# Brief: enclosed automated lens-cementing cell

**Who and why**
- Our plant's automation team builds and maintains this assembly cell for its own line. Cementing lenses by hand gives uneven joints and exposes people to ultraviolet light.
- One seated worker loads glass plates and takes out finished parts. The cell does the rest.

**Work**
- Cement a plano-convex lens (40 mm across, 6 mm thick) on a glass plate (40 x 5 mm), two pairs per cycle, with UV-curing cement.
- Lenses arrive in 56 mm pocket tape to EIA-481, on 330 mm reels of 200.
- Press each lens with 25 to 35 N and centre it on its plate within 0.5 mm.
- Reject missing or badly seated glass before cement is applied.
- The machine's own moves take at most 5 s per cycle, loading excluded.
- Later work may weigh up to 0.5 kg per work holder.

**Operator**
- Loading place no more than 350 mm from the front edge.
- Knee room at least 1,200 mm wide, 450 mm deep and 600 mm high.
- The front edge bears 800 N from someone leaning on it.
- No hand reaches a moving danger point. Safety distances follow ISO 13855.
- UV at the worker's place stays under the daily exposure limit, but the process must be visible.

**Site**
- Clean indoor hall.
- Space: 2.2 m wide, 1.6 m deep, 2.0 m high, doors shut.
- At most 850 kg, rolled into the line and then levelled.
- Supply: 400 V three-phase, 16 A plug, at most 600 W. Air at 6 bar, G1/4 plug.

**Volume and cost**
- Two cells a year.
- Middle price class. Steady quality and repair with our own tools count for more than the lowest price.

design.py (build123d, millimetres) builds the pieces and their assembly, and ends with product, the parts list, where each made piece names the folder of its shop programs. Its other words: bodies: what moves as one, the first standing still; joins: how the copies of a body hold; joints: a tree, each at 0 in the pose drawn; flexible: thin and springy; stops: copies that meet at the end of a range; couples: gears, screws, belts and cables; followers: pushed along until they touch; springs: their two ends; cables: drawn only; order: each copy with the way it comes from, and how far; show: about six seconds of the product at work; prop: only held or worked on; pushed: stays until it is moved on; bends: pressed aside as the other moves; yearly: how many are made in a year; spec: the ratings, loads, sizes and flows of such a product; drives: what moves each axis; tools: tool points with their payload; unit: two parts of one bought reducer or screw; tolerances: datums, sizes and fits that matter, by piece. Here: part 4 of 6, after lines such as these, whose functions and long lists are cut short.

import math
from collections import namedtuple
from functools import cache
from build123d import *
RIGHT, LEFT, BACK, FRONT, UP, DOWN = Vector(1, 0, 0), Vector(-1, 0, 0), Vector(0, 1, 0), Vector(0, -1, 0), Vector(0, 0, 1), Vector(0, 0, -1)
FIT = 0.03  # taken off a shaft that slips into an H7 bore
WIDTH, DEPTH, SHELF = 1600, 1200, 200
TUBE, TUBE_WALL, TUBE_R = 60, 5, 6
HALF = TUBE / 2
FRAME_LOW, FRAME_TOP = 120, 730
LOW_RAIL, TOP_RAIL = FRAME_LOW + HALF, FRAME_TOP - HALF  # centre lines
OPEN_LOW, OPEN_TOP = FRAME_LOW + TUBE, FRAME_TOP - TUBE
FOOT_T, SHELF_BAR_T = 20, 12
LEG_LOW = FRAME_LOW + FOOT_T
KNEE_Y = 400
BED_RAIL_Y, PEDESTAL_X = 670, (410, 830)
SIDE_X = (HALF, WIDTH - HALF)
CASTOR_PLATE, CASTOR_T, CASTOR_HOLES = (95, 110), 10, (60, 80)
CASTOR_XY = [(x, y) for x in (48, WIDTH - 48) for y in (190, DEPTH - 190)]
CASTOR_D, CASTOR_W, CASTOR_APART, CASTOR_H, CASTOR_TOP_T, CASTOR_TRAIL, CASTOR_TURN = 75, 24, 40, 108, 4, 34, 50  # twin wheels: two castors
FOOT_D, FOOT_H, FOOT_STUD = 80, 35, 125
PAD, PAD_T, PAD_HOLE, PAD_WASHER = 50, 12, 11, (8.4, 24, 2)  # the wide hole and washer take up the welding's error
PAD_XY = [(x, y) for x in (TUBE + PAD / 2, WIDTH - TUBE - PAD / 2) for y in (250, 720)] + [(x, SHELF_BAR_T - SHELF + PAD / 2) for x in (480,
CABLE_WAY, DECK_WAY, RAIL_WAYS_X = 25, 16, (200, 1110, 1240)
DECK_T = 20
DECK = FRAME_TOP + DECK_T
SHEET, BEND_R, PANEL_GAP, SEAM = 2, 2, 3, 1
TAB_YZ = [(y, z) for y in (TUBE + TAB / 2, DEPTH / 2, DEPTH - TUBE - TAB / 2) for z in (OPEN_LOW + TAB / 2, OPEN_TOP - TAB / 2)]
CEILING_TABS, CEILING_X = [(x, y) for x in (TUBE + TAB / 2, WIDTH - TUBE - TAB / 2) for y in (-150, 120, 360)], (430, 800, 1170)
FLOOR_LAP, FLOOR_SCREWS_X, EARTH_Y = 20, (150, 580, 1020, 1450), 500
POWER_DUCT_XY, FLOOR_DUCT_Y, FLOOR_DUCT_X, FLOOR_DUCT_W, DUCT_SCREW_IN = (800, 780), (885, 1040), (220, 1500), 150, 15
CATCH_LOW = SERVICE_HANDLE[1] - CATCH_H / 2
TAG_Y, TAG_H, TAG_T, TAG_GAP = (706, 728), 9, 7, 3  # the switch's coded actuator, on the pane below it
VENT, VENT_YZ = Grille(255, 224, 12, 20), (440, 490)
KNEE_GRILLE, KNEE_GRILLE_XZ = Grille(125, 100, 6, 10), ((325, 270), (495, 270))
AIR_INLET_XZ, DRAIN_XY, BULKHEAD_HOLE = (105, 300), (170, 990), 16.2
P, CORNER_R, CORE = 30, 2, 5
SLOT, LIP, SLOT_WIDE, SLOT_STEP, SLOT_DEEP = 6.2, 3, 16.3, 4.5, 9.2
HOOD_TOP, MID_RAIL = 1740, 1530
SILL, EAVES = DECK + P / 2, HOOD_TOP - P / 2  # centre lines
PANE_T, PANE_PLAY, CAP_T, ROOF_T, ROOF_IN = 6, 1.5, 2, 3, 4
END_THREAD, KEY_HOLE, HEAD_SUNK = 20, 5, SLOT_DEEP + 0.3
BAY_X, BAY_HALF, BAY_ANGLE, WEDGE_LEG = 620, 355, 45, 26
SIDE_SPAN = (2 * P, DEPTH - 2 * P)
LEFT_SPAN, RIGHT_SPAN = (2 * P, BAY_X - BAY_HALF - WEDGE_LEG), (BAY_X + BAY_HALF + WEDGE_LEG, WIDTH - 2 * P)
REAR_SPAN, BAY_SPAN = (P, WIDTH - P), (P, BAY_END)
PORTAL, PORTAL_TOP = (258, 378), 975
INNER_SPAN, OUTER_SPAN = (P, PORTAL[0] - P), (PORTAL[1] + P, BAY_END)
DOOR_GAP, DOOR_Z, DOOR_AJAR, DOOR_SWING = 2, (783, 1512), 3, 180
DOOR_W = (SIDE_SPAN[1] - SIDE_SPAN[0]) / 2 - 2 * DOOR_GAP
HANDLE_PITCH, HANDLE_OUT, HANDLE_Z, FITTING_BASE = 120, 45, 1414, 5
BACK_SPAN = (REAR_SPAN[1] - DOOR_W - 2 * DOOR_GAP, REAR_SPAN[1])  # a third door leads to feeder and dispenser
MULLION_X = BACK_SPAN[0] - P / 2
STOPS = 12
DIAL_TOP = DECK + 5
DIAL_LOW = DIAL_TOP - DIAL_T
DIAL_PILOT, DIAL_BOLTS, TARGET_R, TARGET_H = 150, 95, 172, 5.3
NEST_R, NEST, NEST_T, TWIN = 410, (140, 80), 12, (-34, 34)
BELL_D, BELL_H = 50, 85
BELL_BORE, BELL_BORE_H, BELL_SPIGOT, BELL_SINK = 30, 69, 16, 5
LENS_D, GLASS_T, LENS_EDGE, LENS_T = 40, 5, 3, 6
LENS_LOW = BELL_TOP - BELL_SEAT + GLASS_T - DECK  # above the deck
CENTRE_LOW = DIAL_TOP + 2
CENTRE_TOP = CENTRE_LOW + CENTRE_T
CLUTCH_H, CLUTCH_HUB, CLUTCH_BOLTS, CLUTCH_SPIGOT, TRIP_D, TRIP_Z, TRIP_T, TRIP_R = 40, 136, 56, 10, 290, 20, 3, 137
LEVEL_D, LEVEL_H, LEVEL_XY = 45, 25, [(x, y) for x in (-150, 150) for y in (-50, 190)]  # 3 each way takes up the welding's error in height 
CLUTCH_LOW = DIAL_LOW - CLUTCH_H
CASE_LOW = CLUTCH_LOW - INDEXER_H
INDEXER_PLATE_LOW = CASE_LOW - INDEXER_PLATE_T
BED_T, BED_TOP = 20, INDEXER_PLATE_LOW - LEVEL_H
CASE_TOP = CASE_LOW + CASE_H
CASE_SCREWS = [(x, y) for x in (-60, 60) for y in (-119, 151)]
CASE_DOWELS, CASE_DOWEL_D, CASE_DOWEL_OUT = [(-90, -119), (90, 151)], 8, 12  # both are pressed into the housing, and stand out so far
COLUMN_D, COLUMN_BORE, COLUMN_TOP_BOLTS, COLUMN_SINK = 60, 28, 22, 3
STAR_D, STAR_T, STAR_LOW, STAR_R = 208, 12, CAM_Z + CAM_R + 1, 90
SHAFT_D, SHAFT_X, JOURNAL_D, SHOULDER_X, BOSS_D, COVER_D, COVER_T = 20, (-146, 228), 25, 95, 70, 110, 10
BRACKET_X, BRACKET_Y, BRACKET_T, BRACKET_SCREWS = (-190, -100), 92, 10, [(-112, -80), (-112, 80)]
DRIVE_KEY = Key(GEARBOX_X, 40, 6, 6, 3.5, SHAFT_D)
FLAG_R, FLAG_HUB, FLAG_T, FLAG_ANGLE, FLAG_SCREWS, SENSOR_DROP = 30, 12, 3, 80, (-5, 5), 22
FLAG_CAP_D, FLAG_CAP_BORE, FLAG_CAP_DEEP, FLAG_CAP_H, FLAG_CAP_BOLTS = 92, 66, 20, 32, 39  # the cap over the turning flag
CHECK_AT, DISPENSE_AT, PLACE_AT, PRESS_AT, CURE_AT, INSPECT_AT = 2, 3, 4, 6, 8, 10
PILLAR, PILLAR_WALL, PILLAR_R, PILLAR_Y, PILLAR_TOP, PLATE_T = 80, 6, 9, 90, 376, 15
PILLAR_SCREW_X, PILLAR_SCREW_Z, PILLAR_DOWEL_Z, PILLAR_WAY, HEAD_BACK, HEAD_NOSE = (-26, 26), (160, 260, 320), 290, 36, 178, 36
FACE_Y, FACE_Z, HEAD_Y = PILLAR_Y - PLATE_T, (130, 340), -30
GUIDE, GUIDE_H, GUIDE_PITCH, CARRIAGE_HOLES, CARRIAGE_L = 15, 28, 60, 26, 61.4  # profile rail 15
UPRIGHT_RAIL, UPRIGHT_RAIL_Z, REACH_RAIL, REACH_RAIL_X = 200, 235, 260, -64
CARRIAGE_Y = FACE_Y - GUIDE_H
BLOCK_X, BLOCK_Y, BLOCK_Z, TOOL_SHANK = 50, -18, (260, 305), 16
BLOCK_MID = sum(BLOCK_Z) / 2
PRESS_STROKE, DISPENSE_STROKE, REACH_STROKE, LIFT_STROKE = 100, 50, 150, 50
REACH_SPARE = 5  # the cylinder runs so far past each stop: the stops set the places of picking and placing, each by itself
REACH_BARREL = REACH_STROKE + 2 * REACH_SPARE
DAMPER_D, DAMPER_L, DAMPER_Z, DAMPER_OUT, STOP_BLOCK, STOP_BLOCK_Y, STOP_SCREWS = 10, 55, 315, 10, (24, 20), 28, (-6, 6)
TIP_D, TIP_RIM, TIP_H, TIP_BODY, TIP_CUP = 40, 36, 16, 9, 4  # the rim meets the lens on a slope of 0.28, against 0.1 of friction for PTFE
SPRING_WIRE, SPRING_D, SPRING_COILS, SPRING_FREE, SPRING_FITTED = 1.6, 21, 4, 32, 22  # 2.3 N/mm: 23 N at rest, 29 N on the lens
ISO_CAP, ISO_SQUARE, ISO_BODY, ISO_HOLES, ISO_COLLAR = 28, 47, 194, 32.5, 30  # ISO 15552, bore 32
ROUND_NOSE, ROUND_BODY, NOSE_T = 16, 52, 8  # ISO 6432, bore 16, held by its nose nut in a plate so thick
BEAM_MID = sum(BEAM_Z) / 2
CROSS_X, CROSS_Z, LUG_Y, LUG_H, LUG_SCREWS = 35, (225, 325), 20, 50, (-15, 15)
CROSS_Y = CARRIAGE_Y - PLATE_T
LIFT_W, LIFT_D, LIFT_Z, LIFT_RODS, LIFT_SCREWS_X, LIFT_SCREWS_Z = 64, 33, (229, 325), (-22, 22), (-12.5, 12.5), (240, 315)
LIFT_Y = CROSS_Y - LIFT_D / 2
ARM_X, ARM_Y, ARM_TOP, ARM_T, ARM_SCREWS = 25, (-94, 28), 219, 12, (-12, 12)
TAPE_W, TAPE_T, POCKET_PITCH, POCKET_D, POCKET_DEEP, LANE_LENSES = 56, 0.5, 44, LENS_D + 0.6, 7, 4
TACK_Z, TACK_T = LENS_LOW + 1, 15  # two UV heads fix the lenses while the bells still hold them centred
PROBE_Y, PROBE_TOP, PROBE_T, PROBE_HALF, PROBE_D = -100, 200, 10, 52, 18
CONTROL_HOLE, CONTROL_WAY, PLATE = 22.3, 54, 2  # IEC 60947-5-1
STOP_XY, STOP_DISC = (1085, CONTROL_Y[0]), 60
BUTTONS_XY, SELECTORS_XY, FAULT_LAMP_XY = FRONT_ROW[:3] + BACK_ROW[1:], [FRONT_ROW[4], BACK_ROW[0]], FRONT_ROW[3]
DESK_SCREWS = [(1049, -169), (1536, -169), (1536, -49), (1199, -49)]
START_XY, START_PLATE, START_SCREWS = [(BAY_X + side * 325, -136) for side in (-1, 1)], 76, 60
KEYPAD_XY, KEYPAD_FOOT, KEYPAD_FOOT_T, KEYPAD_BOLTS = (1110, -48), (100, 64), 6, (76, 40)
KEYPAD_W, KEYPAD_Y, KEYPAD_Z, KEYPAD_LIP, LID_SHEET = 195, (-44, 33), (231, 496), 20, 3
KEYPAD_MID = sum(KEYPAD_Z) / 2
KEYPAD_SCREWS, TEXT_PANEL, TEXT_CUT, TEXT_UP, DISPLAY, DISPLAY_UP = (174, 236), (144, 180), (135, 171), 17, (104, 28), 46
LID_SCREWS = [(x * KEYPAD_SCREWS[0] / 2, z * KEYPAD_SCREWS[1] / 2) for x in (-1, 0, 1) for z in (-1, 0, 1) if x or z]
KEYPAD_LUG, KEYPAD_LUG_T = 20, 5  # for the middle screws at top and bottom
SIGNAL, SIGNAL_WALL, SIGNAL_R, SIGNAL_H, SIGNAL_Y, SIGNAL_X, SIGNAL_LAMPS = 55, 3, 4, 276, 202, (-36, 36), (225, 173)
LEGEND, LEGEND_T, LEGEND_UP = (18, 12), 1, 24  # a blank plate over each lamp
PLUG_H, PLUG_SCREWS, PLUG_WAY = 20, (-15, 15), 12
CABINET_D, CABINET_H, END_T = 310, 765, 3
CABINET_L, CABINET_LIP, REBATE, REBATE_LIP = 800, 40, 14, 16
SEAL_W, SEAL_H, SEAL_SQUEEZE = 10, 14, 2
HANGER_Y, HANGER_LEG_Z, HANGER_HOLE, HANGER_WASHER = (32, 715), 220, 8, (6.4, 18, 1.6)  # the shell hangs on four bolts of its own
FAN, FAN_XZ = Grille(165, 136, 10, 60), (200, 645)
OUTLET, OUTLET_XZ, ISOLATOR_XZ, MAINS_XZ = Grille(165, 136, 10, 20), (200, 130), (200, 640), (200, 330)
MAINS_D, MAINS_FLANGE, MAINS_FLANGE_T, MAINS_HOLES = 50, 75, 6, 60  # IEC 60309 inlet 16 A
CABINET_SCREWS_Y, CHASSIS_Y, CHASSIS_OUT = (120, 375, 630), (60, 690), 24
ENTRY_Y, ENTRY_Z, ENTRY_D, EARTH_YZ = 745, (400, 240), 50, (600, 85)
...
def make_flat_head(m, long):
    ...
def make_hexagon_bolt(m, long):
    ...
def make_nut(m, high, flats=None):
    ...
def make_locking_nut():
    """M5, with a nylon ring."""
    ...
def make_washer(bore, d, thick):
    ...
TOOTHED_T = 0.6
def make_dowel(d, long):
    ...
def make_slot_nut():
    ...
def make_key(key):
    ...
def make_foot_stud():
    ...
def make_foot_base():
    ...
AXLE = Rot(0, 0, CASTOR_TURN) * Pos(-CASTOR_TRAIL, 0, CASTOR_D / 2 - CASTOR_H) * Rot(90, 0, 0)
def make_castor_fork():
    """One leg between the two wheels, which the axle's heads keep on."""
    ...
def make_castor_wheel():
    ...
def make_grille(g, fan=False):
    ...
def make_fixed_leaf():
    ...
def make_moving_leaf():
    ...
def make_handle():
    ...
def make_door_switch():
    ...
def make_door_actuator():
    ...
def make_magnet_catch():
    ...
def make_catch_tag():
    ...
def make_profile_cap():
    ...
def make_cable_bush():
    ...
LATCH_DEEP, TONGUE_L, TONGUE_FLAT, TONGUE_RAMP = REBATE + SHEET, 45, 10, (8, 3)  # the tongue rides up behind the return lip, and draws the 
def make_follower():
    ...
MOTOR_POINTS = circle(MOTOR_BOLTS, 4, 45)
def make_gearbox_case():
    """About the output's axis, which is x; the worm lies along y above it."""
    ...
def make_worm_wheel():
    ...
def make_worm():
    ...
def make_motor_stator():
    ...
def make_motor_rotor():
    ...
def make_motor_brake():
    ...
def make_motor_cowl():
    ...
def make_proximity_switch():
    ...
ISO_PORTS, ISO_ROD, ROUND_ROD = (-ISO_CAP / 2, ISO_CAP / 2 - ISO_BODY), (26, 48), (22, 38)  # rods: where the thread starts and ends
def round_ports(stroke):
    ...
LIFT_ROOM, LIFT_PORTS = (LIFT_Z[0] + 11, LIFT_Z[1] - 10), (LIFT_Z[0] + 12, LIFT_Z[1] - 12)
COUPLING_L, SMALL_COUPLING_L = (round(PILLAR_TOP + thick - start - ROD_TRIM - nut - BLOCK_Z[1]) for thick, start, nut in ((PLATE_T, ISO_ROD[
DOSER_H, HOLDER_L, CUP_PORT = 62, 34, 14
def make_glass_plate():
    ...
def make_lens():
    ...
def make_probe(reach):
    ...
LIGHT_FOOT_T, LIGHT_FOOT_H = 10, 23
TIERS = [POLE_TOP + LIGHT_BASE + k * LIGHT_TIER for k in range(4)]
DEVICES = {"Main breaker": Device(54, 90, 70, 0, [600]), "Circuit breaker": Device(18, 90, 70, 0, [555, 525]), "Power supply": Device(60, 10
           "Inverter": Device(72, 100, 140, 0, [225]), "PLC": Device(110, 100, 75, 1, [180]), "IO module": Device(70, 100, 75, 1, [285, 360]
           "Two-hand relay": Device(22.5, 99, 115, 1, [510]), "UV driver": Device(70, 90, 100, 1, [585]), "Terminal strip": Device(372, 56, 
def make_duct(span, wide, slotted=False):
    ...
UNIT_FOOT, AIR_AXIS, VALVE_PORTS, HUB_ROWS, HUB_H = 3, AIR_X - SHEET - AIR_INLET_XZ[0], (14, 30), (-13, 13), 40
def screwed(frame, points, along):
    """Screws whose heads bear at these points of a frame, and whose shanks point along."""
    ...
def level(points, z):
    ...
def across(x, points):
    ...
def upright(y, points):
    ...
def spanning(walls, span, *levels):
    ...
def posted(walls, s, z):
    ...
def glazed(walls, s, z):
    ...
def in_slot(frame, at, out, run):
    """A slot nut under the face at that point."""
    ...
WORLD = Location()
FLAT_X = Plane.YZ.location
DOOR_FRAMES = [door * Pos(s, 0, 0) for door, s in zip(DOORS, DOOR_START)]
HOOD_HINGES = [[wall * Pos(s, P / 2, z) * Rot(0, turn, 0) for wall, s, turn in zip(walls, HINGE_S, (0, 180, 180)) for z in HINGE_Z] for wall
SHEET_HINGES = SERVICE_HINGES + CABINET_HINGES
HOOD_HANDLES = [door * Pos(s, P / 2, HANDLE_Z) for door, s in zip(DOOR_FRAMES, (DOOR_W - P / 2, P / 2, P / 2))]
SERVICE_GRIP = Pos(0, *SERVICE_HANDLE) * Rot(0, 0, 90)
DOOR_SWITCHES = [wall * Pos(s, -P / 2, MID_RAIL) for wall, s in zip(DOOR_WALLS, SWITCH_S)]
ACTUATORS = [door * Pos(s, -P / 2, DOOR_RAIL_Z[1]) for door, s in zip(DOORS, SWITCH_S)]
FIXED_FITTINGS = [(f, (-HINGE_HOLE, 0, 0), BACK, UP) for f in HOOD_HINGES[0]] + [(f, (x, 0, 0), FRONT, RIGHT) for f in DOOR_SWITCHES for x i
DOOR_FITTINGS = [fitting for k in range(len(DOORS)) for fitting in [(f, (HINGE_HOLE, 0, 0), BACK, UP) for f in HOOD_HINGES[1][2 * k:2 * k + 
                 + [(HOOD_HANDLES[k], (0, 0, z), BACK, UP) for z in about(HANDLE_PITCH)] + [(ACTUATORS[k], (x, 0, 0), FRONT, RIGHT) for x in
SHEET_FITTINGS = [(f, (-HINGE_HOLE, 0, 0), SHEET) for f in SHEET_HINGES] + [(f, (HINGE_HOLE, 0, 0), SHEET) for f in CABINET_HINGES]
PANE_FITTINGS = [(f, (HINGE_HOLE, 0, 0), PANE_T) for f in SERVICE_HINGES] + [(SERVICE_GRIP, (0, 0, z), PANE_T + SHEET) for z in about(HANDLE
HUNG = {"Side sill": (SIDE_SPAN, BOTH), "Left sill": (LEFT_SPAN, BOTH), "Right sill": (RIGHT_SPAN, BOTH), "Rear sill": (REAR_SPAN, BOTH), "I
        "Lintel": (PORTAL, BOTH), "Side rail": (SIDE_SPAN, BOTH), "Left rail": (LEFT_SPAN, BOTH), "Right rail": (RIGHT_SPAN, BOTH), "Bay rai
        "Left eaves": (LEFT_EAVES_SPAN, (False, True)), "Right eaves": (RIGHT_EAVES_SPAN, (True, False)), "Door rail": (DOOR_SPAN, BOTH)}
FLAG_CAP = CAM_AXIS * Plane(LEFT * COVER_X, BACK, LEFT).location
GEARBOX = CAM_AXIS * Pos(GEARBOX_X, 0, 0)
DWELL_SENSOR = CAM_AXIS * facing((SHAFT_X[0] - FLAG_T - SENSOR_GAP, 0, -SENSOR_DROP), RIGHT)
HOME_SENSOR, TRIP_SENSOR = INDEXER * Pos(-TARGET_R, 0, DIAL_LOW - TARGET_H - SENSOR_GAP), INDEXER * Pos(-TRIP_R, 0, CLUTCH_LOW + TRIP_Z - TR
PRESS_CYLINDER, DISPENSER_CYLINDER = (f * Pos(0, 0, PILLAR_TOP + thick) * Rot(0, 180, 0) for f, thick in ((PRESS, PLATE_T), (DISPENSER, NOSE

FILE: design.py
PLUNGERS = [PRESS * Pos(x, 0, BLOCK_Z[0]) for x in TWIN]
CUPS = [PLACER * Pos(0, y, ARM_TOP - ARM_T - HOLDER_L) for y in CUPS_Y]
REACH_CYLINDER = PLACER * Plane((LUG_X, REACH_Y, BEAM_MID), FRONT, LEFT).location
TACK_HEADS = [PRESS * facing((x, PROBE_Y - TACK_T / 2, TACK_Z), FRONT) for x in TWIN]
DAMPERS = [PLACER * facing((x, REACH_Y, DAMPER_Z), way) for x, way in REACH_ENDS]
SMALL_COUPLINGS = [DISPENSER * Pos(0, 0, BLOCK_Z[1]), PLACER * facing((CROSS_X, REACH_Y, BEAM_MID), RIGHT)]

NESTS = [station(k) * Pos(0, 0, DIAL_TOP - DECK) for k in range(STOPS)]
BELLS = [nest * Pos(x, 0, NEST_T) for nest in NESTS for x in TWIN]
LOADED = (DISPENSE_AT, PLACE_AT, PRESS_AT)
DESK = DECK + PLATE
TEXT = KEYPAD * Pos(0, KEYPAD_Y[0] - LID_SHEET, KEYPAD_MID + TEXT_UP) * XZ.location
SIGNAL_FACES = [[f * facing((0, -SIGNAL / 2, z), FRONT) for f in SIGNALS] for z in SIGNAL_LAMPS]
LATCH = CABINET * Pos(CABINET_D, LATCH_Y, CABINET_H / 2) * FLAT_X
ISOLATOR, MAINS = (CABINET * facing((x, CABINET_L, z), BACK) for x, z in (ISOLATOR_XZ, MAINS_XZ))
AIR_INLET = facing((AIR_INLET_XZ[0], DEPTH + SHEET, AIR_INLET_XZ[1]), BACK)
DRAIN = facing((*DRAIN_XY, FRAME_LOW - SHEET), DOWN)
REGULATOR, DUMP = (Plane((AIR_X - SHEET, *yz), FRONT, LEFT).location for yz in (REGULATOR_YZ, DUMP_YZ))
VALVES, HUB = (Pos(AIR_X, *yz) * FLAT_X for yz in (VALVES_YZ, HUB_YZ))
EARTH_SPOTS = [CABINET * Plane((CHASSIS_OUT, *EARTH_YZ), FRONT, RIGHT).location, Plane((SIDE_X[1], EARTH_Y, OPEN_LOW), BACK, UP).location]
EARTH_STUDS = [CABINET * Plane(h.at, way, h.along).location for h, way in zip(CABINET_SHELL_HOLES + CABINET_DOOR_HOLES, (LEFT, DOWN))]
EARTH_SPOTS += [stud * Pos(0, 0, SHEET) for stud in EARTH_STUDS]
EARTH_LUGS = [at * Pos(0, 0, TOOTHED_T) for at in EARTH_SPOTS]  # each lies on a toothed washer that bites the bare metal


def behind(frame, holes):
    """Self-clinching nuts on the far side of a sheet's holes."""
    return [frame * facing(h.at + h.along * SHEET, h.along) for h in holes]


CLINCHED = {"Floor panel-1": behind(Pos(0, 0, FRAME_LOW - SHEET), FLOOR_PANEL_HOLES), "Knee panel-1": behind(Pos(0, KNEE_Y, 0), KNEE_PANEL_HOLES),
            "Air panel-1": behind(Pos(0, AIR_Y[0], 0), AIR_PANEL_HOLES), "Chassis-1": behind(CABINET * Pos(0, CHASSIS_Y[0], 0), CHASSIS_HOLES)}
NUT_SHEETS = [sheet for sheet, nuts in CLINCHED.items() for _ in nuts]
KEYPAD_BODY = KEYPAD * Pos(0, 0, KEYPAD_Z[0] + END_T)


def elbow(frame, at, out, hose):
    return frame * Plane(Vector(at), hose, out).location


PRESS_ELBOWS = [elbow(PRESS_CYLINDER, (0, ISO_SQUARE / 2, z), BACK, DOWN) for z in ISO_PORTS]
DISPENSER_ELBOWS = [elbow(DISPENSER_CYLINDER, (0, 10, z), BACK, DOWN) for z in round_ports(DISPENSE_STROKE)]
REACH_ELBOWS = [elbow(REACH_CYLINDER, (0, 10, z), BACK, LEFT) for z in round_ports(REACH_BARREL)]
LIFT_ELBOWS = [elbow(PLACER, (0, CROSS_Y - LIFT_D, z + shift), FRONT, RIGHT) for z, shift in zip(LIFT_PORTS, (14, -14))]


def on_rail(name):
    device = DEVICES[name]
    return [CABINET * Pos(CHASSIS_OUT + DIN_H, y, DIN_Z[device.row]) * FLAT_X for y in device.y]


AT = {
    "Rear leg": [Pos(x, DEPTH - HALF, LEG_LOW) for x in SIDE_X],
    "Left leg": [Pos(SIDE_X[0], HALF, LEG_LOW)],
    "Right leg": [Pos(SIDE_X[1], HALF, LEG_LOW)],
    "Left top rail": [Pos(SIDE_X[0], TOP_RAIL_START, TOP_RAIL)],
    "Right top rail": [Pos(SIDE_X[1], TOP_RAIL_START, TOP_RAIL)],
    "Left low rail": [Pos(SIDE_X[0], TUBE, LOW_RAIL)],
    "Right low rail": [Pos(SIDE_X[1], TUBE, LOW_RAIL)],
    "Front rail": [Pos(TUBE, HALF, TOP_RAIL)],
    "Knee rail": [Pos(TUBE, KNEE_Y + HALF, LOW_RAIL)],
    "Bed rail": [Pos(TUBE, BED_RAIL_Y, LOW_RAIL)],
    "Rear rail": [Pos(TUBE, DEPTH - HALF, z) for z in (LOW_RAIL, TOP_RAIL)],
    "Knee post": [Pos(x, KNEE_Y + HALF, OPEN_LOW) for x in (TUBE + HALF, WIDTH - TUBE - HALF)],
    "Pedestal post": [Pos(x, y, OPEN_LOW) for y in (KNEE_Y + HALF, BED_RAIL_Y) for x in PEDESTAL_X],
    "Shelf bar": [Pos(0, SHELF_BAR_T / 2 - SHELF, TOP_RAIL)],
    "Foot plate": [Pos(x, y, FRAME_LOW) for y in (HALF, DEPTH - HALF) for x in SIDE_X],
    "Castor plate": [Pos(x, y, FRAME_LOW - CASTOR_T) for x, y in CASTOR_XY],
    "Deck pad": [Pos(x, y, FRAME_TOP - PAD_T) for x, y in PAD_XY],
    "Tab": [Pos(SHEET, y, z) * FLAT_X for y, z in TAB_YZ] + [Pos(x, y, OPEN_TOP) for x, y in CEILING_TABS],
    "Bed": [INDEXER * Pos(0, 0, BED_TOP - BED_T)],
    "Foot stud": [Pos(x, y, FOOT_H) for y in (HALF, DEPTH - HALF) for x in SIDE_X],
    "Foot base": [Pos(x, y, FOOT_H) for y in (HALF, DEPTH - HALF) for x in SIDE_X],
    "Foot nut": [facing((x, y, FRAME_LOW), DOWN) for y in (HALF, DEPTH - HALF) for x in SIDE_X],
    "Castor fork": [Pos(x, y, FRAME_LOW - CASTOR_T) for x, y in CASTOR_XY],
    "Castor wheel": [Pos(x, y, FRAME_LOW - CASTOR_T) * AXLE * Pos(0, 0, z) for x, y in CASTOR_XY for z in about(CASTOR_APART)],
    "Castor bolt": screwed(WORLD, level([p for middle in CASTOR_XY for p in grid(*CASTOR_HOLES, middle)], FRAME_LOW - CASTOR_T - CASTOR_TOP_T), UP),
    "Deck": [Pos(0, 0, FRAME_TOP)],
    "Deck washer": screwed(WORLD, level(PAD_XY, FRAME_TOP - PAD_T), UP),
    "Deck screw": screwed(WORLD, level(PAD_XY, FRAME_TOP - PAD_T - PAD_WASHER[2]), UP),
    "Cable bush": [Pos(at.X, at.Y, FRAME_TOP) for at in DECK_WAYS],
    "Left panel": [WORLD],
    "Knee panel": [Pos(0, KNEE_Y, 0)],
    "Knee cheek": [Pos(TUBE, 0, 0), Pos(WIDTH - TUBE - SHEET, 0, 0)],
    "Ceiling": [Pos(0, 0, CEILING_LOW)],
    "Floor panel": [Pos(0, 0, FRAME_LOW - SHEET)],
    "Floor screw": screwed(WORLD, level(FLOOR_XY, FRAME_LOW - SHEET), UP),
    "Floor duct": [Pos(0, y, FRAME_LOW) for y in FLOOR_DUCT_Y],
    "Floor duct screw": screwed(WORLD, level(FLOOR_DUCT_XY, FRAME_LOW + 2), DOWN),
    "Indexer guard": [Pos(BAY_X, 0, GUARD_LOW)],
    "Rear panel": [Pos(0, DEPTH + SHEET, 0)],
    "Right panel": [Pos(WIDTH, 0, 0)],
    "Left panel screw": screwed(WORLD, across(0, TAB_YZ), RIGHT),
    "Knee panel screw": screwed(WORLD, upright(KNEE_Y - SHEET, KNEE_XZ), BACK),
    "Guard screw": screwed(WORLD, upright(KNEE_Y - 2 * SHEET, GUARD_XZ), BACK),
    "Cheek screw": screwed(WORLD, across(TUBE + SHEET, CHEEK_YZ), LEFT) + screwed(WORLD, across(WIDTH - TUBE - SHEET, CHEEK_YZ), RIGHT),
    "Ceiling screw": screwed(WORLD, level(CEILING_XY, CEILING_LOW), UP),
    "Rear panel screw": screwed(WORLD, upright(DEPTH + SHEET, REAR_XZ), FRONT) + screwed(WORLD, across(WIDTH + SHEET, RIGHT_YZ), LEFT),
    "Vent filter": [Plane((0, *VENT_YZ), FRONT, LEFT).location],
    "Knee grille": [Pos(x, KNEE_Y - SHEET, z) * XZ.location for x, z in KNEE_GRILLE_XZ],
    "Service pane": [FLAT_X],
    "Strike plate": [Pos(PANE_T, 0, 0)],
    "Magnet catch": [WORLD],
    "Catch tag": [Pos(PANE_T, 0, CATCH_LOW - TAG_GAP)],
    "Catch screw": screwed(WORLD, across(0, CATCH_YZ), RIGHT),
    "Corner post": [Pos(x, y, DECK) * Rot(0, 0, turn) for y, turn in ((P, 0), (DEPTH - P, 180)) for x in (P / 2, WIDTH - P / 2)],
    "Front stile": [Pos(x, P / 2, DECK) for x in (1.5 * P, WIDTH - 1.5 * P)],
    "Wedge post": [Pos(BAY_X - BAY_HALF, 0, DECK) * Rot(0, 0, BAY_ANGLE), Pos(BAY_X + BAY_HALF, 0, DECK)],
    "Apex stile": posted(BAY_WALLS, P / 2, CENTRE_TOP),
    "Inner jamb": posted(BAY_WALLS, PORTAL[0] - P / 2, CENTRE_TOP),
    "Outer jamb": posted(BAY_WALLS, PORTAL[1] + P / 2, DECK),
    "Mullion": posted([REAR_WALL], MULLION_X, DECK + P),
    "Door stile": [door * Pos(s, 0, DOOR_Z[0]) for door in DOOR_FRAMES for s in (P / 2, DOOR_W - P / 2)],
    "Side sill": spanning(SIDE_WALLS, SIDE_SPAN, SILL),
    "Left sill": spanning([FRONT_WALL], LEFT_SPAN, SILL),
    "Right sill": spanning([FRONT_WALL], RIGHT_SPAN, SILL),
    "Rear sill": spanning([REAR_WALL], REAR_SPAN, SILL),
    "Inner sill": spanning(BAY_WALLS, INNER_SPAN, INNER_SILL),
    "Outer sill": spanning(BAY_WALLS, OUTER_SPAN, SILL),
    "Lintel": spanning(BAY_WALLS, PORTAL, LINTEL),
    "Side rail": spanning(SIDE_WALLS, SIDE_SPAN, MID_RAIL),
    "Left rail": spanning([FRONT_WALL], LEFT_SPAN, MID_RAIL),
    "Right rail": spanning([FRONT_WALL], RIGHT_SPAN, MID_RAIL),
    "Bay rail": spanning(BAY_WALLS, BAY_SPAN, MID_RAIL, EAVES),
    "Back rail": spanning([REAR_WALL], BACK_SPAN, MID_RAIL),
    "Side eaves": spanning(SIDE_WALLS, SIDE_EAVES_SPAN, EAVES),
    "Left eaves": spanning([FRONT_WALL], LEFT_EAVES_SPAN, EAVES),
    "Right eaves": spanning([FRONT_WALL], RIGHT_EAVES_SPAN, EAVES),
    "Rear eaves": spanning([REAR_WALL], REAR_SPAN, EAVES),
    "Door rail": spanning(DOOR_FRAMES, DOOR_SPAN, *DOOR_RAIL_Z),
    "Side lower pane": glazed([RIGHT_WALL], SIDE_SPAN[0], LOWER[0]),
    "Side upper pane": glazed(SIDE_WALLS, SIDE_SPAN[0], UPPER[0]),
    "Left lower pane": glazed([FRONT_WALL], LEFT_SPAN[0], LOWER[0]),
    "Left upper pane": glazed([FRONT_WALL], LEFT_SPAN[0], UPPER[0]),
    "Right lower pane": glazed([FRONT_WALL], RIGHT_SPAN[0], LOWER[0]),
    "Right upper pane": glazed([FRONT_WALL], RIGHT_SPAN[0], UPPER[0]),
    "Bay lower pane": glazed(BAY_WALLS, BAY_SPAN[0], LOWER[0]),
    "Bay upper pane": glazed(BAY_WALLS, BAY_SPAN[0], UPPER[0]),
    "Rear pane": glazed([REAR_WALL], REAR_SPAN[0], LOWER[0]),
    "Back upper pane": glazed([REAR_WALL], BACK_SPAN[0], UPPER[0]),
    "Door pane": glazed(DOOR_FRAMES, P, DOOR_LIGHT[0]),
    "Sill screw": screwed(WORLD, [at + UP * (z + P - HEAD_SUNK) for points, z in ((DECK_SILL_POINTS, DECK), (CENTRE_SILL_POINTS, CENTRE_TOP)) for at in points], DOWN),
    "Eaves screw": [wall * facing(Vector(s, 0, EAVES) + way * (P / 2 - HEAD_SUNK), way) for way, stations in ((UP, EAVES_DOWN), (BACK, EAVES_ACROSS)) for wall in SIDE_WALLS for s in stations],
    "Mullion screw": [REAR_WALL * facing(Vector(MULLION_X, 0, z) + way * (P / 2 - HEAD_SUNK), way) for z, way in ((SILL, DOWN), (EAVES, UP))],
    "Profile cap": [wall * Plane((s, 0, EAVES), UP, way).location for wall in SIDE_WALLS for s, way in zip(SIDE_EAVES_SPAN, (LEFT, RIGHT))],
    "Roof": [Pos(0, 0, HOOD_TOP)],
    "Roof nut": [in_slot(at, (0, 0, 0), UP, RIGHT) for at in ROOF_SCREWS],
    "Roof screw": [at * Pos(0, 0, ROOF_T) for at in ROOF_SCREWS],
    "Fixed leaf": HOOD_HINGES[0] + SHEET_HINGES,
    "Moving leaf": HOOD_HINGES[1] + SHEET_HINGES,
    "Handle": HOOD_HANDLES + [SERVICE_GRIP],
    "Door switch": DOOR_SWITCHES,
    "Door actuator": ACTUATORS,
    "Fitting nut": [in_slot(*fitting) for fitting in FIXED_FITTINGS + DOOR_FITTINGS],
    "Fitting screw": [f * facing(Vector(at) + out * FITTING_BASE, out) for f, at, out, _ in FIXED_FITTINGS + DOOR_FITTINGS],
    "Sheet fitting screw": [f * facing(Vector(at) + BACK * FITTING_BASE, BACK) for f, at, _ in SHEET_FITTINGS],
    "Sheet fitting nut": [f * facing(Vector(at) + FRONT * thick, FRONT) for f, at, thick in SHEET_FITTINGS],
    "Pane fitting screw": [f * facing(Vector(at) + BACK * FITTING_BASE, BACK) for f, at, _ in PANE_FITTINGS],
    "Pane fitting nut": [f * facing(Vector(at) + FRONT * thick, FRONT) for f, at, thick in PANE_FITTINGS],
    "Levelling element": [INDEXER * Pos(x, y, BED_TOP) for x, y in LEVEL_XY],
    "Levelling washer": screwed(INDEXER, level(LEVEL_XY, BED_TOP - BED_T), UP),
    "Levelling screw": screwed(INDEXER, level(LEVEL_XY, BED_TOP - BED_T - PAD_WASHER[2]), UP),
    "Indexer plate": [INDEXER * Pos(0, 0, INDEXER_PLATE_LOW)],
    "Housing": [INDEXER * Pos(0, 0, CASE_LOW)],
    "Housing dowel": [INDEXER * Pos(x, y, CASE_LOW - CASE_DOWEL_OUT) for x, y in CASE_DOWELS],
    "Housing screw": screwed(INDEXER, level(CASE_SCREWS, INDEXER_PLATE_LOW), UP),
    "Centre column": [INDEXER * Pos(0, 0, CASE_LOW)],
    "Cam shaft": [CAM_AXIS * Plane((0, 0, 0), DOWN, RIGHT).location],
    "Barrel cam": [CAM_AXIS],
    "Drive key": [CAM_AXIS * Plane((DRIVE_KEY.x, DRIVE_KEY.shaft / 2 - DRIVE_KEY.sunk, 0), RIGHT, BACK).location],
    "Cam follower": screwed(INDEXER, level(ROLLER_POINTS, STAR_LOW), UP),
    "Output flange": [INDEXER * Pos(0, 0, STAR_LOW)],
    "Flange screw": screwed(INDEXER, level(FLANGE_POINTS, DIAL_LOW - CLUTCH_SUNK), DOWN),
    "Flange dowel": [INDEXER * Pos(*FLANGE_DOWEL, CLUTCH_LOW - 14)],
    "Clutch hub": [INDEXER * Pos(0, 0, CLUTCH_LOW)],
    "Clutch ring": [INDEXER * Pos(0, 0, CLUTCH_LOW)],
    "Sensor bracket": [INDEXER * Pos(0, 0, CASE_TOP)],
    "Bracket screw": screwed(INDEXER, level(BRACKET_SCREWS, CASE_TOP + BRACKET_T), DOWN),
    "Gearbox case": [GEARBOX],
    "Worm wheel": [GEARBOX],
    "Worm": [GEARBOX],
    "Gearbox pad": [GEARBOX * Pos(0, 0, -CAM_UP)],
    "Gearbox screw": screwed(INDEXER, level(GEARBOX_SCREWS, INDEXER_PLATE_LOW), UP),
    "Motor stator": [MOTOR],
    "Motor rotor": [MOTOR],
    "Motor brake": [MOTOR],
    "Motor cowl": [MOTOR],
    "Motor bolt": screwed(MOTOR, level(MOTOR_POINTS, 8), DOWN),
    "Dwell flag": [CAM_AXIS * Plane((SHAFT_X[0] - FLAG_T, 0, 0), DOWN, RIGHT).location],
    "Flag screw": screwed(CAM_AXIS, [(SHAFT_X[0] - FLAG_T, 0, z) for z in FLAG_SCREWS], RIGHT),
    "Flag cap": [FLAG_CAP],
    "Flag cap screw": screwed(FLAG_CAP, level(CAP_POINTS, FLAG_CAP_H), DOWN),
    "Proximity switch": [DWELL_SENSOR, HOME_SENSOR, TRIP_SENSOR],
    "Sensor nut": [FLAG_CAP * Pos(0, SENSOR_DROP, FLAG_CAP_H)] + [INDEXER * Pos(-r, 0, CASE_TOP + BRACKET_T) for r in (TARGET_R, TRIP_R)],
    "Dial": [INDEXER * Pos(0, 0, DIAL_LOW)],
    "Dial dowel": [INDEXER * Pos(*DIAL_DOWEL, DIAL_LOW - 16)],
    "Dial screw": screwed(INDEXER, level(DIAL_POINTS, DIAL_TOP - 9), DOWN),
    "Home target": screwed(INDEXER, [(-TARGET_R, 0, DIAL_LOW)], UP),
    "Nest base": NESTS,
    "Nest bell": BELLS,
    "Bell screw": [at * Pos(0, 0, BELL_H - BELL_BORE_H) for at in BELLS],
    "Glass plate": [station(k) * Pos(x, 0, LENS_LOW - GLASS_T) for k in LOADED for x in TWIN],
    "Lens": [PRESS * Pos(x, 0, LENS_LOW) for x in TWIN] + [lane * Pos(k * POCKET_PITCH, 0, LENS_LOW) for lane in LANES for k in range(LANE_LENSES)],
    "Centre plate": [INDEXER * Pos(0, 0, CENTRE_LOW)],
    "Centre plate screw": screwed(INDEXER, level(COLUMN_TOP_POINTS, CENTRE_TOP), DOWN),
    "Centre dowel": [INDEXER * Pos(*COLUMN_DOWEL, CENTRE_LOW + COLUMN_SINK - 10)],
    "Groove cover": [INDEXER * Pos(0, 0, CENTRE_LOW)],
    "Groove cover screw": screwed(INDEXER, level(GROOVE_POINTS, CENTRE_LOW), UP),
    "Probe post": [f * Pos(0, PROBE_Y, CENTRE_TOP - DECK) * Rot(0, 0, 90) for f in PROBES],
    "Probe post screw": screwed(INDEXER, level(PROBE_POINTS + PLUG_POINTS, CENTRE_LOW), UP),
    "Probe arm": [f * Pos(0, 0, PROBE_TOP) for f in PROBES],
    "Probe arm screw": [f * Pos(x, PROBE_Y, PROBE_TOP + PROBE_T) for f in PROBES for x in about(P)],
    "Tack bracket": [PRESS * Pos(0, PROBE_Y, 0)],
    "Presence sensor": [PROBES[0] * Pos(x, 0, PROBE_TOP + PROBE_T) for x in TWIN],
    "UV head": [PROBES[1] * Pos(x, 0, PROBE_TOP + PROBE_T) for x in TWIN] + TACK_HEADS,
    "Inspection sensor": [PROBES[2] * Pos(x, 0, PROBE_TOP + PROBE_T) for x in TWIN],
    "Pillar base": PILLARS,
    "Pillar": [f * Pos(0, PILLAR_MID, PLATE_T) for f in PILLARS],
    "Press head": [PRESS * Pos(0, 0, PILLAR_TOP)],
    "Dispenser head": [DISPENSER * Pos(0, 0, PILLAR_TOP)],
    "Placer head": [PLACER * Pos(0, 0, PILLAR_TOP)],
    "Pillar dowel": [f * Pos(x, y, -17) for f in PILLARS for x, y in BASE_DOWELS],
    "Pillar screw": [f * Pos(x, y, PLATE_T) for f in PILLARS for x, y in BASE_POINTS],
    "Face plate": UPRIGHTS,
    "Placer beam": [PLACER],
    "Face plate screw": [at for f, points in zip(PILLARS, (FACE_SCREWS, FACE_SCREWS, BEAM_SCREWS)) for at in screwed(f, upright(FACE_Y + 7, points), BACK)],
    "Face plate dowel": [f * facing((x, PILLAR_Y + PILLAR_WALL, PILLAR_DOWEL_Z), FRONT) for f in PILLARS for x in PILLAR_SCREW_X],
    "Upright rail": [f * Plane((0, FACE_Y, UPRIGHT_RAIL_Z), UP, FRONT).location for f in UPRIGHTS],
    "Upright carriage": [f * Plane((0, FACE_Y, BLOCK_MID), UP, FRONT).location for f in UPRIGHTS],
    "Reach rail": [PLACER * Plane((REACH_RAIL_X, FACE_Y, BEAM_MID), RIGHT, FRONT).location],
    "Reach carriage": [PLACER * Plane((0, FACE_Y, BEAM_MID), RIGHT, FRONT).location],
    "Guide screw": [at for f, points in zip(PILLARS, (UPRIGHT_RAIL_XZ, UPRIGHT_RAIL_XZ, REACH_RAIL_XZ)) for at in screwed(f, upright(FACE_Y - GUIDE + 5.3, points), BACK)],
    "Press block": [PRESS],
    "Dispenser block": [DISPENSER],
    "Slide block screw": [at for f in UPRIGHTS for at in screwed(f, upright(CARRIAGE_Y - BLOCK_WEB, BLOCK_SCREWS), BACK)],
    "Tool screw": [DISPENSER * facing((x, -TOOL_SHANK / 2 - 10 + FIT / 2, BLOCK_MID), FRONT) for x in TWIN],
    "Press bell": PLUNGERS,
    "Bell tip": [f * Pos(0, 0, TIP_LOW) for f in PLUNGERS],
    "Tip screw": [f * facing((0, 0, TIP_LOW + TIP_CUP), DOWN) for f in PLUNGERS],
    "Bell spring": [f * Pos(0, 0, -SPRING_FITTED) for f in PLUNGERS],
    "Bell circlip": [f * Pos(0, 0, length(BLOCK_Z)) for f in PLUNGERS],
    "Dispensing valve": [DISPENSER * Pos(x, 0, BLOCK_Z[1]) for x in TWIN],
    "Press cylinder": [PRESS_CYLINDER],
    "Press rod": [PRESS_CYLINDER],
    "Press cylinder screw": screwed(PRESS, level(grid(ISO_HOLES, ISO_HOLES), PILLAR_TOP), UP),
    "Press coupling": [PRESS * Pos(0, 0, BLOCK_Z[1])],
    "Press rod nut": [PRESS * Pos(0, 0, BLOCK_Z[1] + COUPLING_L)],
    "Dispenser cylinder": [DISPENSER_CYLINDER],
    "Dispenser rod": [DISPENSER_CYLINDER],
    "Reach cylinder": [REACH_CYLINDER],
    "Reach rod": [REACH_CYLINDER * Pos(0, 0, REACH_SPARE)],
    "Small coupling": SMALL_COUPLINGS,
    "Rod nut": [at * Pos(0, 0, SMALL_COUPLING_L) for at in SMALL_COUPLINGS],

    "Nose nut": [f * Pos(0, 0, NOSE_T) for f in (DISPENSER_CYLINDER, REACH_CYLINDER)],
    "Cylinder lug": [PLACER],
    "Lug screw": screwed(PLACER, [(LUG_X, LUG_SCREW_Y, BEAM_MID + z) for z in LUG_SCREWS], LEFT),
    "Stop block": [PLACER * Pos(x, 0, DAMPER_Z) for x in STOP_BLOCK_X],
    "Stop block screw": screwed(PLACER, [(middle + x, PILLAR_Y, DAMPER_Z) for middle in STOP_BLOCK_X for x in STOP_SCREWS], FRONT),
    "Damper": DAMPERS,
    "Damper nut": [at * Pos(0, 0, DAMPER_OUT + STOP_BLOCK[0]) for at in DAMPERS],
    "Cross plate": [PLACER],
    "Cross plate screw": screwed(PLACER, upright(CARRIAGE_Y - PLATE_WEB, CROSS_SCREWS), BACK),
    "Lift cylinder": [PLACER],
    "Lift yoke": [PLACER],
    "Lift screw": screwed(PLACER, upright(CROSS_Y - LIFT_D, LIFT_SCREWS), BACK),
    "Cup arm": [PLACER * Pos(0, 0, ARM_TOP - ARM_T)],
    "Cup arm screw": screwed(PLACER, [(x, LIFT_Y, ARM_TOP - ARM_T) for x in ARM_SCREWS], UP),
    "Cup holder": [f * Pos(0, 0, HOLDER_L) for f in CUPS],
    "Cup fitting": CUPS,
    "Suction cup": CUPS,
    "Feeder": LANES,
    "Feeder screw": screwed(Pos(0, 0, -DECK_T), FEEDER_POINTS, UP),
    "Lens reel": LANES,
    "Cement tank": [TANK],
    "Tank screw": screwed(Pos(0, 0, -DECK_T), TANK_POINTS, UP),
    "Large flow control": PRESS_ELBOWS,
    "Flow control": DISPENSER_ELBOWS + REACH_ELBOWS + LIFT_ELBOWS,
    "Control plate": [Pos(0, 0, DECK)],
    "Start plate": [Pos(x, y, DECK) for x, y in START_XY],
    "Control plate screw": screwed(WORLD, level(DESK_SCREWS + START_POINTS, DESK), DOWN),
    "Button bezel": [Pos(x, y, DESK) for x, y in BUTTONS_XY],
    "Button cap": [Pos(x, y, DESK) for x, y in BUTTONS_XY],
    "Selector bezel": [Pos(x, y, DESK) for x, y in SELECTORS_XY],
    "Selector knob": [Pos(x, y, DESK) for x, y in SELECTORS_XY],
    "Start bezel": [Pos(x, y, DESK) for x, y in START_XY],
    "Start cap": [Pos(x, y, DESK) for x, y in START_XY],
    "Stop disc": [Pos(*STOP_XY, DESK)],
    "Stop bezel": [Pos(*STOP_XY, DESK + 1)],
    "Stop mushroom": [Pos(*STOP_XY, DESK + 1)],
    "Contact block": [Pos(x, y, DECK) for x, y in BUTTONS_XY + SELECTORS_XY + [STOP_XY] + START_XY],
    "Red lamp": SIGNAL_FACES[0] + [Pos(*FAULT_LAMP_XY, DESK)],
    "Green lamp": SIGNAL_FACES[1],
    "Lamp nut": [f * facing((0, 0, -SIGNAL_WALL), DOWN) for faces in SIGNAL_FACES for f in faces] + [facing((*FAULT_LAMP_XY, DECK), DOWN)],
    "Legend plate": [f * Pos(0, -SIGNAL / 2, z + LEGEND_UP) for z in SIGNAL_LAMPS for f in SIGNALS],
    "Signal column": SIGNALS,
    "Column plug": SIGNALS,
    "Column plug screw": [f * facing((0, SIGNAL / 2, PLUG_H / 2), BACK) for f in SIGNALS],
    "Tube plug": [f * Pos(0, 0, SIGNAL_H) for f in SIGNALS],
    "Light foot": [LIGHT],
    "Light pole": [LIGHT],
    "Light base": [LIGHT],
    "Green tier": [LIGHT * Pos(0, 0, TIERS[0])],
    "Amber tier": [LIGHT * Pos(0, 0, TIERS[1])],
    "Red tier": [LIGHT * Pos(0, 0, TIERS[2])],
    "Light cap": [LIGHT * Pos(0, 0, TIERS[3])],
    "Light screw": screwed(LIGHT, level(LIGHT_POINTS, LIGHT_FOOT_T - 3), DOWN),
    "Keypad foot": [KEYPAD],
    "Keypad post": [KEYPAD * Pos(0, 0, KEYPAD_FOOT_T)],
    "Keypad floor": [KEYPAD * Pos(0, 0, KEYPAD_Z[0])],
    "Keypad case": [KEYPAD_BODY],
    "Keypad top": [KEYPAD * Pos(0, 0, KEYPAD_Z[1] - END_T)],
    "Keypad lug": [KEYPAD * Pos(0, KEYPAD_Y[0] + KEYPAD_LUG_T, KEYPAD_MID) * Rot(90, 0, turn) * Pos(0, -KEYPAD_CASE.long / 2, 0) for turn in (0, 180)],
    "Keypad lid": [KEYPAD * Pos(0, KEYPAD_Y[0], KEYPAD_MID)],
    "Keypad foot screw": screwed(KEYPAD, level(grid(*KEYPAD_BOLTS), KEYPAD_FOOT_T), DOWN),
    "Keypad lid screw": screwed(KEYPAD, upright(KEYPAD_Y[0] - LID_SHEET, [(x, KEYPAD_MID + z) for x, z in LID_SCREWS]), BACK),
    "Text panel": [TEXT],
    "Display": [TEXT],
    "Cabinet shell": [CABINET],
    "Cabinet end": [CABINET * Pos(0, 0, z) for z in (0, CABINET_H - END_T)],
    "Cabinet door": [CABINET],
    "Chassis": [CABINET * Pos(0, CHASSIS_Y[0], 0)],
    "Cabinet screw": screwed(CABINET, across(2 * SHEET, CABINET_YZ), LEFT),
    "Cabinet washer": screwed(CABINET, across(SHEET, HANGER_YZ), LEFT),
    "Cabinet bolt": screwed(CABINET, across(SHEET + HANGER_WASHER[2], HANGER_YZ), LEFT),
    "Upright seal": [CABINET * Pos(CABINET_D - REBATE, y, CABINET_H / 2) for y in about(CROSS_SEAL + SEAL_W + 8, CABINET_L / 2)],
    "Cross seal": [CABINET * Pos(CABINET_D - REBATE - SEAL_H + SEAL_SQUEEZE, CABINET_L / 2, z) * Rot(90, 0, 0) for z in about(CABINET_H - 2 * END_T - SEAL_W, CABINET_H / 2)],
    "Cabinet grommet": [CABINET * Pos(0, ENTRY_Y, z) * FLAT_X for z in ENTRY_Z],
    "Rail grommet": [facing((x, y, TOP_RAIL), way) for y, way in ((TUBE_WALL, FRONT), (TUBE - TUBE_WALL, BACK)) for x in RAIL_WAYS_X],
    "Keypad grommet": [KEYPAD * Pos(0, 0, KEYPAD_Z[0])],
    "Air panel grommet": [Pos(AIR_X - SHEET, *AIR_WAY) * FLAT_X],
    "Clinch nut": [nut for nuts in CLINCHED.values() for nut in nuts],
    "Keypad nut": behind(KEYPAD_BODY, KEYPAD_CASE_HOLES),
    "Filter fan": [CABINET * Pos(FAN_XZ[0], 0, FAN_XZ[1]) * XZ.location],
    "Outlet filter": [CABINET * Plane((OUTLET_XZ[0], CABINET_L, OUTLET_XZ[1]), LEFT, BACK).location],
    "Latch housing": [LATCH],
    "Latch spindle": [LATCH],
    "Latch nut": [LATCH * facing((0, 0, -SHEET), DOWN)],
    "Latch tongue": [LATCH],
    "Tongue screw": [LATCH * facing((0, 0, -LATCH_DEEP - 3), DOWN)],
    "Isolator handle": [ISOLATOR],
    "Isolator": [ISOLATOR * Pos(0, 0, -SHEET)],
    "Mains inlet": [MAINS],
    "Mains inlet screw": screwed(MAINS, level(grid(MAINS_HOLES, MAINS_HOLES), MAINS_FLANGE_T), DOWN),
    "Mains inlet nut": screwed(MAINS, level(grid(MAINS_HOLES, MAINS_HOLES), -SHEET), UP),
    "DIN rail": [CABINET * Pos(CHASSIS_OUT, 0, z) * FLAT_X for z in DIN_Z],
    "Cable duct": [CABINET * Pos(CHASSIS_OUT, 0, z) * FLAT_X for z in ENTRY_Z] + [Pos(*POWER_DUCT_XY, FRAME_LOW)],
    "Chassis screw": screwed(CABINET, [(CHASSIS_OUT + (1 if z in DIN_Z else 2), y, z) for y, z in CHASSIS_POINTS], LEFT),
    "Earth lug": EARTH_LUGS,
    "Earth washer": EARTH_SPOTS,
    "Earth screw": [at * Pos(0, 0, 1) for at in EARTH_LUGS[:2]],
    "Earth stud": EARTH_STUDS,
    "Earth nut": [at * Pos(0, 0, 1) for at in EARTH_LUGS[2:]],
    "Main breaker": on_rail("Main breaker"),
    "Circuit breaker": on_rail("Circuit breaker"),
    "Power supply": on_rail("Power supply"),
    "Contactor": on_rail("Contactor"),
    "Inverter": on_rail("Inverter"),
    "PLC": on_rail("PLC"),
    "IO module": on_rail("IO module"),
    "Safety relay": on_rail("Safety relay"),
    "Two-hand relay": on_rail("Two-hand relay"),
    "UV driver": on_rail("UV driver"),
    "Terminal strip": on_rail("Terminal strip"),
    "Air panel": [Pos(0, AIR_Y[0], 0)],
    "Air panel screw": screwed(WORLD, across(TUBE + SHEET, AIR_YZ), LEFT),
    "Regulator": [REGULATOR],
    "Regulator knob": [REGULATOR],
    "Dump valve": [DUMP],
    "Valve terminal": [VALVES],
    "Sensor hub": [HUB],
    "Unit screw": [at for name, points in UNIT_POINTS.items() for at in (screwed(WORLD, across(AIR_X - SHEET - UNIT_FOOT, points), RIGHT) if name in OUTER_UNITS else screwed(WORLD, across(AIR_X + UNIT_FOOT, points), LEFT))],
    "Air inlet": [AIR_INLET],
    "Air inlet nut": [AIR_INLET * facing((0, 0, -SHEET), DOWN)],
    "Drain outlet": [DRAIN],
    "Drain nut": [DRAIN * facing((0, 0, -SHEET), DOWN)],
}
AT["Rail fastener"], FASTENERS_OF = [], {}
for rail_name, (rail_span, rail_ends_used) in HUNG.items():
    for number, place in enumerate(AT[rail_name], 1):
        heads = [place * facing((s, 0, 0), way) for s, way, used in zip((-LIP, length(rail_span) + LIP), (LEFT, RIGHT), rail_ends_used) if used]
        FASTENERS_OF[f"{rail_name}-{number}"] = [len(AT["Rail fastener"]) + k + 1 for k in range(len(heads))]
        AT["Rail fastener"] += heads


def placed(piece, places):
    return [place * piece for place in places]


if __name__ == "__main__":
    assembly = Compound(children=[
        *placed(make_rear_leg(), AT["Rear leg"]),  # Rear leg
        *placed(make_left_leg(), AT["Left leg"]),  # Left leg
        *placed(make_right_leg(), AT["Right leg"]),  # Right leg
        *placed(make_left_top_rail(), AT["Left top rail"]),  # Left top rail
        *placed(make_right_top_rail(), AT["Right top rail"]),  # Right top rail
        *placed(make_left_low_rail(), AT["Left low rail"]),  # Left low rail
        *placed(make_right_low_rail(), AT["Right low rail"]),  # Right low rail
        *placed(make_front_rail(), AT["Front rail"]),  # Front rail
        *placed(make_knee_rail(), AT["Knee rail"]),  # Knee rail
        *placed(make_bed_rail(), AT["Bed rail"]),  # Bed rail
        *placed(make_rear_rail(), AT["Rear rail"]),  # Rear rail
        *placed(make_knee_post(), AT["Knee post"]),  # Knee post
        *placed(make_pedestal_post(), AT["Pedestal post"]),  # Pedestal post
        *placed(make_shelf_bar(), AT["Shelf bar"]),  # Shelf bar
        *placed(make_foot_plate(), AT["Foot plate"]),  # Foot plate
        *placed(make_castor_plate(), AT["Castor plate"]),  # Castor plate
        *placed(make_deck_pad(), AT["Deck pad"]),  # Deck pad
        *placed(make_tab(), AT["Tab"]),  # Tab
        *placed(make_bed(), AT["Bed"]),  # Bed
        *placed(make_foot_stud(), AT["Foot stud"]),  # Foot stud
        *placed(make_foot_base(), AT["Foot base"]),  # Foot base
        *placed(make_nut(16, 8), AT["Foot nut"]),  # Foot nut
        *placed(make_castor_fork(), AT["Castor fork"]),  # Castor fork
        *placed(make_castor_wheel(), AT["Castor wheel"]),  # Castor wheel
        *placed(make_hexagon_bolt(8, 12), AT["Castor bolt"]),  # Castor bolt
        *placed(make_deck(), AT["Deck"]),  # Deck
        *placed(make_washer(*PAD_WASHER), AT["Deck washer"]),  # Deck washer
        *placed(make_cap_screw(8, 25), AT["Deck screw"]),  # Deck screw
        *placed(make_cable_bush(), AT["Cable bush"]),  # Cable bush
        *placed(make_left_panel(), AT["Left panel"]),  # Left panel
        *placed(make_knee_panel(), AT["Knee panel"]),  # Knee panel
        *placed(make_knee_cheek(), AT["Knee cheek"]),  # Knee cheek
        *placed(make_ceiling(), AT["Ceiling"]),  # Ceiling
        *placed(make_floor_panel(), AT["Floor panel"]),  # Floor panel
        *placed(make_button_head(5, 8), AT["Floor screw"]),  # Floor screw
        *placed(make_duct(FLOOR_DUCT_X, FLOOR_DUCT_W), AT["Floor duct"]),  # Floor duct
        *placed(make_button_head(5, 8), AT["Floor duct screw"]),  # Floor duct screw
        *placed(make_indexer_guard(), AT["Indexer guard"]),  # Indexer guard
        *placed(make_rear_panel(), AT["Rear panel"]),  # Rear panel
        *placed(make_right_panel(), AT["Right panel"]),  # Right panel
        *placed(make_button_head(5, 8), AT["Left panel screw"]),  # Left panel screw
        *placed(make_button_head(5, 8), AT["Knee panel screw"]),  # Knee panel screw
        *placed(make_button_head(5, 8), AT["Guard screw"]),  # Guard screw
        *placed(make_button_head(5, 8), AT["Cheek screw"]),  # Cheek screw
        *placed(make_button_head(5, 8), AT["Ceiling screw"]),  # Ceiling screw
        *placed(make_button_head(5, 8), AT["Rear panel screw"]),  # Rear panel screw
        *placed(make_grille(VENT), AT["Vent filter"]),  # Vent filter
        *placed(make_grille(KNEE_GRILLE), AT["Knee grille"]),  # Knee grille
        *placed(make_service_pane(), AT["Service pane"]),  # Service pane
        *placed(make_strike_plate(), AT["Strike plate"]),  # Strike plate
        *placed(make_magnet_catch(), AT["Magnet catch"]),  # Magnet catch
        *placed(make_catch_tag(), AT["Catch tag"]),  # Catch tag
        *placed(make_button_head(5, 12), AT["Catch screw"]),  # Catch screw
        *placed(make_corner_post(), AT["Corner post"]),  # Corner post
        *placed(make_front_stile(), AT["Front stile"]),  # Front stile
        *placed(make_wedge_post(), AT["Wedge post"]),  # Wedge post
        *placed(make_apex_stile(), AT["Apex stile"]),  # Apex stile
        *placed(make_inner_jamb(), AT["Inner jamb"]),  # Inner jamb
        *placed(make_outer_jamb(), AT["Outer jamb"]),  # Outer jamb
        *placed(make_mullion(), AT["Mullion"]),  # Mullion
        *placed(make_door_stile(), AT["Door stile"]),  # Door stile
        *placed(make_side_sill(), AT["Side sill"]),  # Side sill
        *placed(make_left_sill(), AT["Left sill"]),  # Left sill
        *placed(make_right_sill(), AT["Right sill"]),  # Right sill
        *placed(make_rear_sill(), AT["Rear sill"]),  # Rear sill
        *placed(make_inner_sill(), AT["Inner sill"]),  # Inner sill
        *placed(make_outer_sill(), AT["Outer sill"]),  # Outer sill
        *placed(make_lintel(), AT["Lintel"]),  # Lintel
        *placed(make_side_rail(), AT["Side rail"]),  # Side rail
        *placed(make_left_rail(), AT["Left rail"]),  # Left rail
        *placed(make_right_rail(), AT["Right rail"]),  # Right rail
        *placed(make_bay_rail(), AT["Bay rail"]),  # Bay rail
        *placed(make_back_rail(), AT["Back rail"]),  # Back rail
        *placed(make_side_eaves(), AT["Side eaves"]),  # Side eaves
        *placed(make_left_eaves(), AT["Left eaves"]),  # Left eaves
        *placed(make_right_eaves(), AT["Right eaves"]),  # Right eaves
        *placed(make_rear_eaves(), AT["Rear eaves"]),  # Rear eaves
        *placed(make_door_rail(), AT["Door rail"]),  # Door rail
        *placed(make_side_lower_pane(), AT["Side lower pane"]),  # Side lower pane
        *placed(make_side_upper_pane(), AT["Side upper pane"]),  # Side upper pane
        *placed(make_left_lower_pane(), AT["Left lower pane"]),  # Left lower pane
        *placed(make_left_upper_pane(), AT["Left upper pane"]),  # Left upper pane
        *placed(make_right_lower_pane(), AT["Right lower pane"]),  # Right lower pane
        *placed(make_right_upper_pane(), AT["Right upper pane"]),  # Right upper pane
        *placed(make_bay_lower_pane(), AT["Bay lower pane"]),  # Bay lower pane
        *placed(make_bay_upper_pane(), AT["Bay upper pane"]),  # Bay upper pane
        *placed(make_rear_pane(), AT["Rear pane"]),  # Rear pane
        *placed(make_back_upper_pane(), AT["Back upper pane"]),  # Back upper pane
        *placed(make_door_pane(), AT["Door pane"]),  # Door pane
        *placed(make_button_head(6, 20), AT["Rail fastener"]),  # Rail fastener
        *placed(make_flat_head(5, 35), AT["Sill screw"]),  # Sill screw
        *placed(make_flat_head(6, 35), AT["Eaves screw"]),  # Eaves screw
        *placed(make_flat_head(6, 35), AT["Mullion screw"]),  # Mullion screw
        *placed(make_profile_cap(), AT["Profile cap"]),  # Profile cap
        *placed(make_roof(), AT["Roof"]),  # Roof
        *placed(make_slot_nut(), AT["Roof nut"]),  # Roof nut
        *placed(make_button_head(5, 10), AT["Roof screw"]),  # Roof screw
        *placed(make_fixed_leaf(), AT["Fixed leaf"]),  # Fixed leaf
        *placed(make_moving_leaf(), AT["Moving leaf"]),  # Moving leaf
        *placed(make_handle(), AT["Handle"]),  # Handle
        *placed(make_door_switch(), AT["Door switch"]),  # Door switch
        *placed(make_door_actuator(), AT["Door actuator"]),  # Door actuator
        *placed(make_slot_nut(), AT["Fitting nut"]),  # Fitting nut
        *placed(make_button_head(5, 12), AT["Fitting screw"]),  # Fitting screw
        *placed(make_button_head(5, 16), AT["Sheet fitting screw"]),  # Sheet fitting screw
        *placed(make_locking_nut(), AT["Sheet fitting nut"]),  # Sheet fitting nut
        *placed(make_button_head(5, 20), AT["Pane fitting screw"]),  # Pane fitting screw
        *placed(make_locking_nut(), AT["Pane fitting nut"]),  # Pane fitting nut
        *placed(make_levelling_element(), AT["Levelling element"]),  # Levelling element
        *placed(make_washer(*PAD_WASHER), AT["Levelling washer"]),  # Levelling washer
        *placed(make_cap_screw(8, 65), AT["Levelling screw"]),  # Levelling screw
        *placed(make_indexer_plate(), AT["Indexer plate"]),  # Indexer plate
        *placed(make_housing(), AT["Housing"]),  # Housing
        *placed(make_dowel(CASE_DOWEL_D, 28), AT["Housing dowel"]),  # Housing dowel
        *placed(make_cap_screw(8, 35), AT["Housing screw"]),  # Housing screw
        *placed(make_centre_column(), AT["Centre column"]),  # Centre column
        *placed(make_cam_shaft(), AT["Cam shaft"]),  # Cam shaft
        *placed(make_barrel_cam(), AT["Barrel cam"]),  # Barrel cam
        *placed(make_key(DRIVE_KEY), AT["Drive key"]),  # Drive key
        *placed(make_follower(), AT["Cam follower"]),  # Cam follower
        *placed(make_output_flange(), AT["Output flange"]),  # Output flange
        *placed(make_cap_screw(8, 40), AT["Flange screw"]),  # Flange screw
        *placed(make_dowel(8, 28), AT["Flange dowel"]),  # Flange dowel
        *placed(make_clutch_hub(), AT["Clutch hub"]),  # Clutch hub
        *placed(make_clutch_ring(), AT["Clutch ring"]),  # Clutch ring
        *placed(make_sensor_bracket(), AT["Sensor bracket"]),  # Sensor bracket
        *placed(make_cap_screw(6, 20), AT["Bracket screw"]),  # Bracket screw
        *placed(make_gearbox_case(), AT["Gearbox case"]),  # Gearbox case
        *placed(make_worm_wheel(), AT["Worm wheel"]),  # Worm wheel
        *placed(make_worm(), AT["Worm"]),  # Worm
        *placed(make_gearbox_pad(), AT["Gearbox pad"]),  # Gearbox pad
        *placed(make_cap_screw(8, 45), AT["Gearbox screw"]),  # Gearbox screw
        *placed(make_motor_stator(), AT["Motor stator"]),  # Motor stator
        *placed(make_motor_rotor(), AT["Motor rotor"]),  # Motor rotor
        *placed(make_motor_brake(), AT["Motor brake"]),  # Motor brake
        *placed(make_motor_cowl(), AT["Motor cowl"]),  # Motor cowl
        *placed(make_hexagon_bolt(6, 16), AT["Motor bolt"]),  # Motor bolt
        *placed(make_dwell_flag(), AT["Dwell flag"]),  # Dwell flag
        *placed(make_cap_screw(4, 10), AT["Flag screw"]),  # Flag screw
        *placed(make_flag_cap(), AT["Flag cap"]),  # Flag cap
        *placed(make_cap_screw(5, 40), AT["Flag cap screw"]),  # Flag cap screw
        *placed(make_proximity_switch(), AT["Proximity switch"]),  # Proximity switch
        *placed(make_nut(12, 6), AT["Sensor nut"]),  # Sensor nut
        *placed(make_dial(), AT["Dial"]),  # Dial
        *placed(make_dowel(8, 32), AT["Dial dowel"]),  # Dial dowel
        *placed(make_cap_screw(8, 25), AT["Dial screw"]),  # Dial screw
        *placed(make_hexagon_bolt(8, 16), AT["Home target"]),  # Home target
        *placed(make_nest_base(), AT["Nest base"]),  # Nest base
        *placed(make_nest_bell(), AT["Nest bell"]),  # Nest bell
        *placed(make_cap_screw(8, 45), AT["Bell screw"]),  # Bell screw
        *placed(make_glass_plate(), AT["Glass plate"]),  # Glass plate
        *placed(make_lens(), AT["Lens"]),  # Lens
        *placed(make_centre_plate(), AT["Centre plate"]),  # Centre plate
        *placed(make_cap_screw(8, 25), AT["Centre plate screw"]),  # Centre plate screw
        *placed(make_dowel(6, 20), AT["Centre dowel"]),  # Centre dowel
        *placed(make_groove_cover(), AT["Groove cover"]),  # Groove cover
        *placed(make_flat_head(4, 10), AT["Groove cover screw"]),  # Groove cover screw
        *placed(make_probe_post(), AT["Probe post"]),  # Probe post
        *placed(make_flat_head(6, 30), AT["Probe post screw"]),  # Probe post screw
        *placed(make_probe_arm(), AT["Probe arm"]),  # Probe arm
        *placed(make_cap_screw(6, 25), AT["Probe arm screw"]),  # Probe arm screw
        *placed(make_tack_bracket(), AT["Tack bracket"]),  # Tack bracket
        *placed(make_probe(45), AT["Presence sensor"]),  # Presence sensor
        *placed(make_probe(75), AT["UV head"]),  # UV head
        *placed(make_probe(60), AT["Inspection sensor"]),  # Inspection sensor
        *placed(make_pillar_base(), AT["Pillar base"]),  # Pillar base
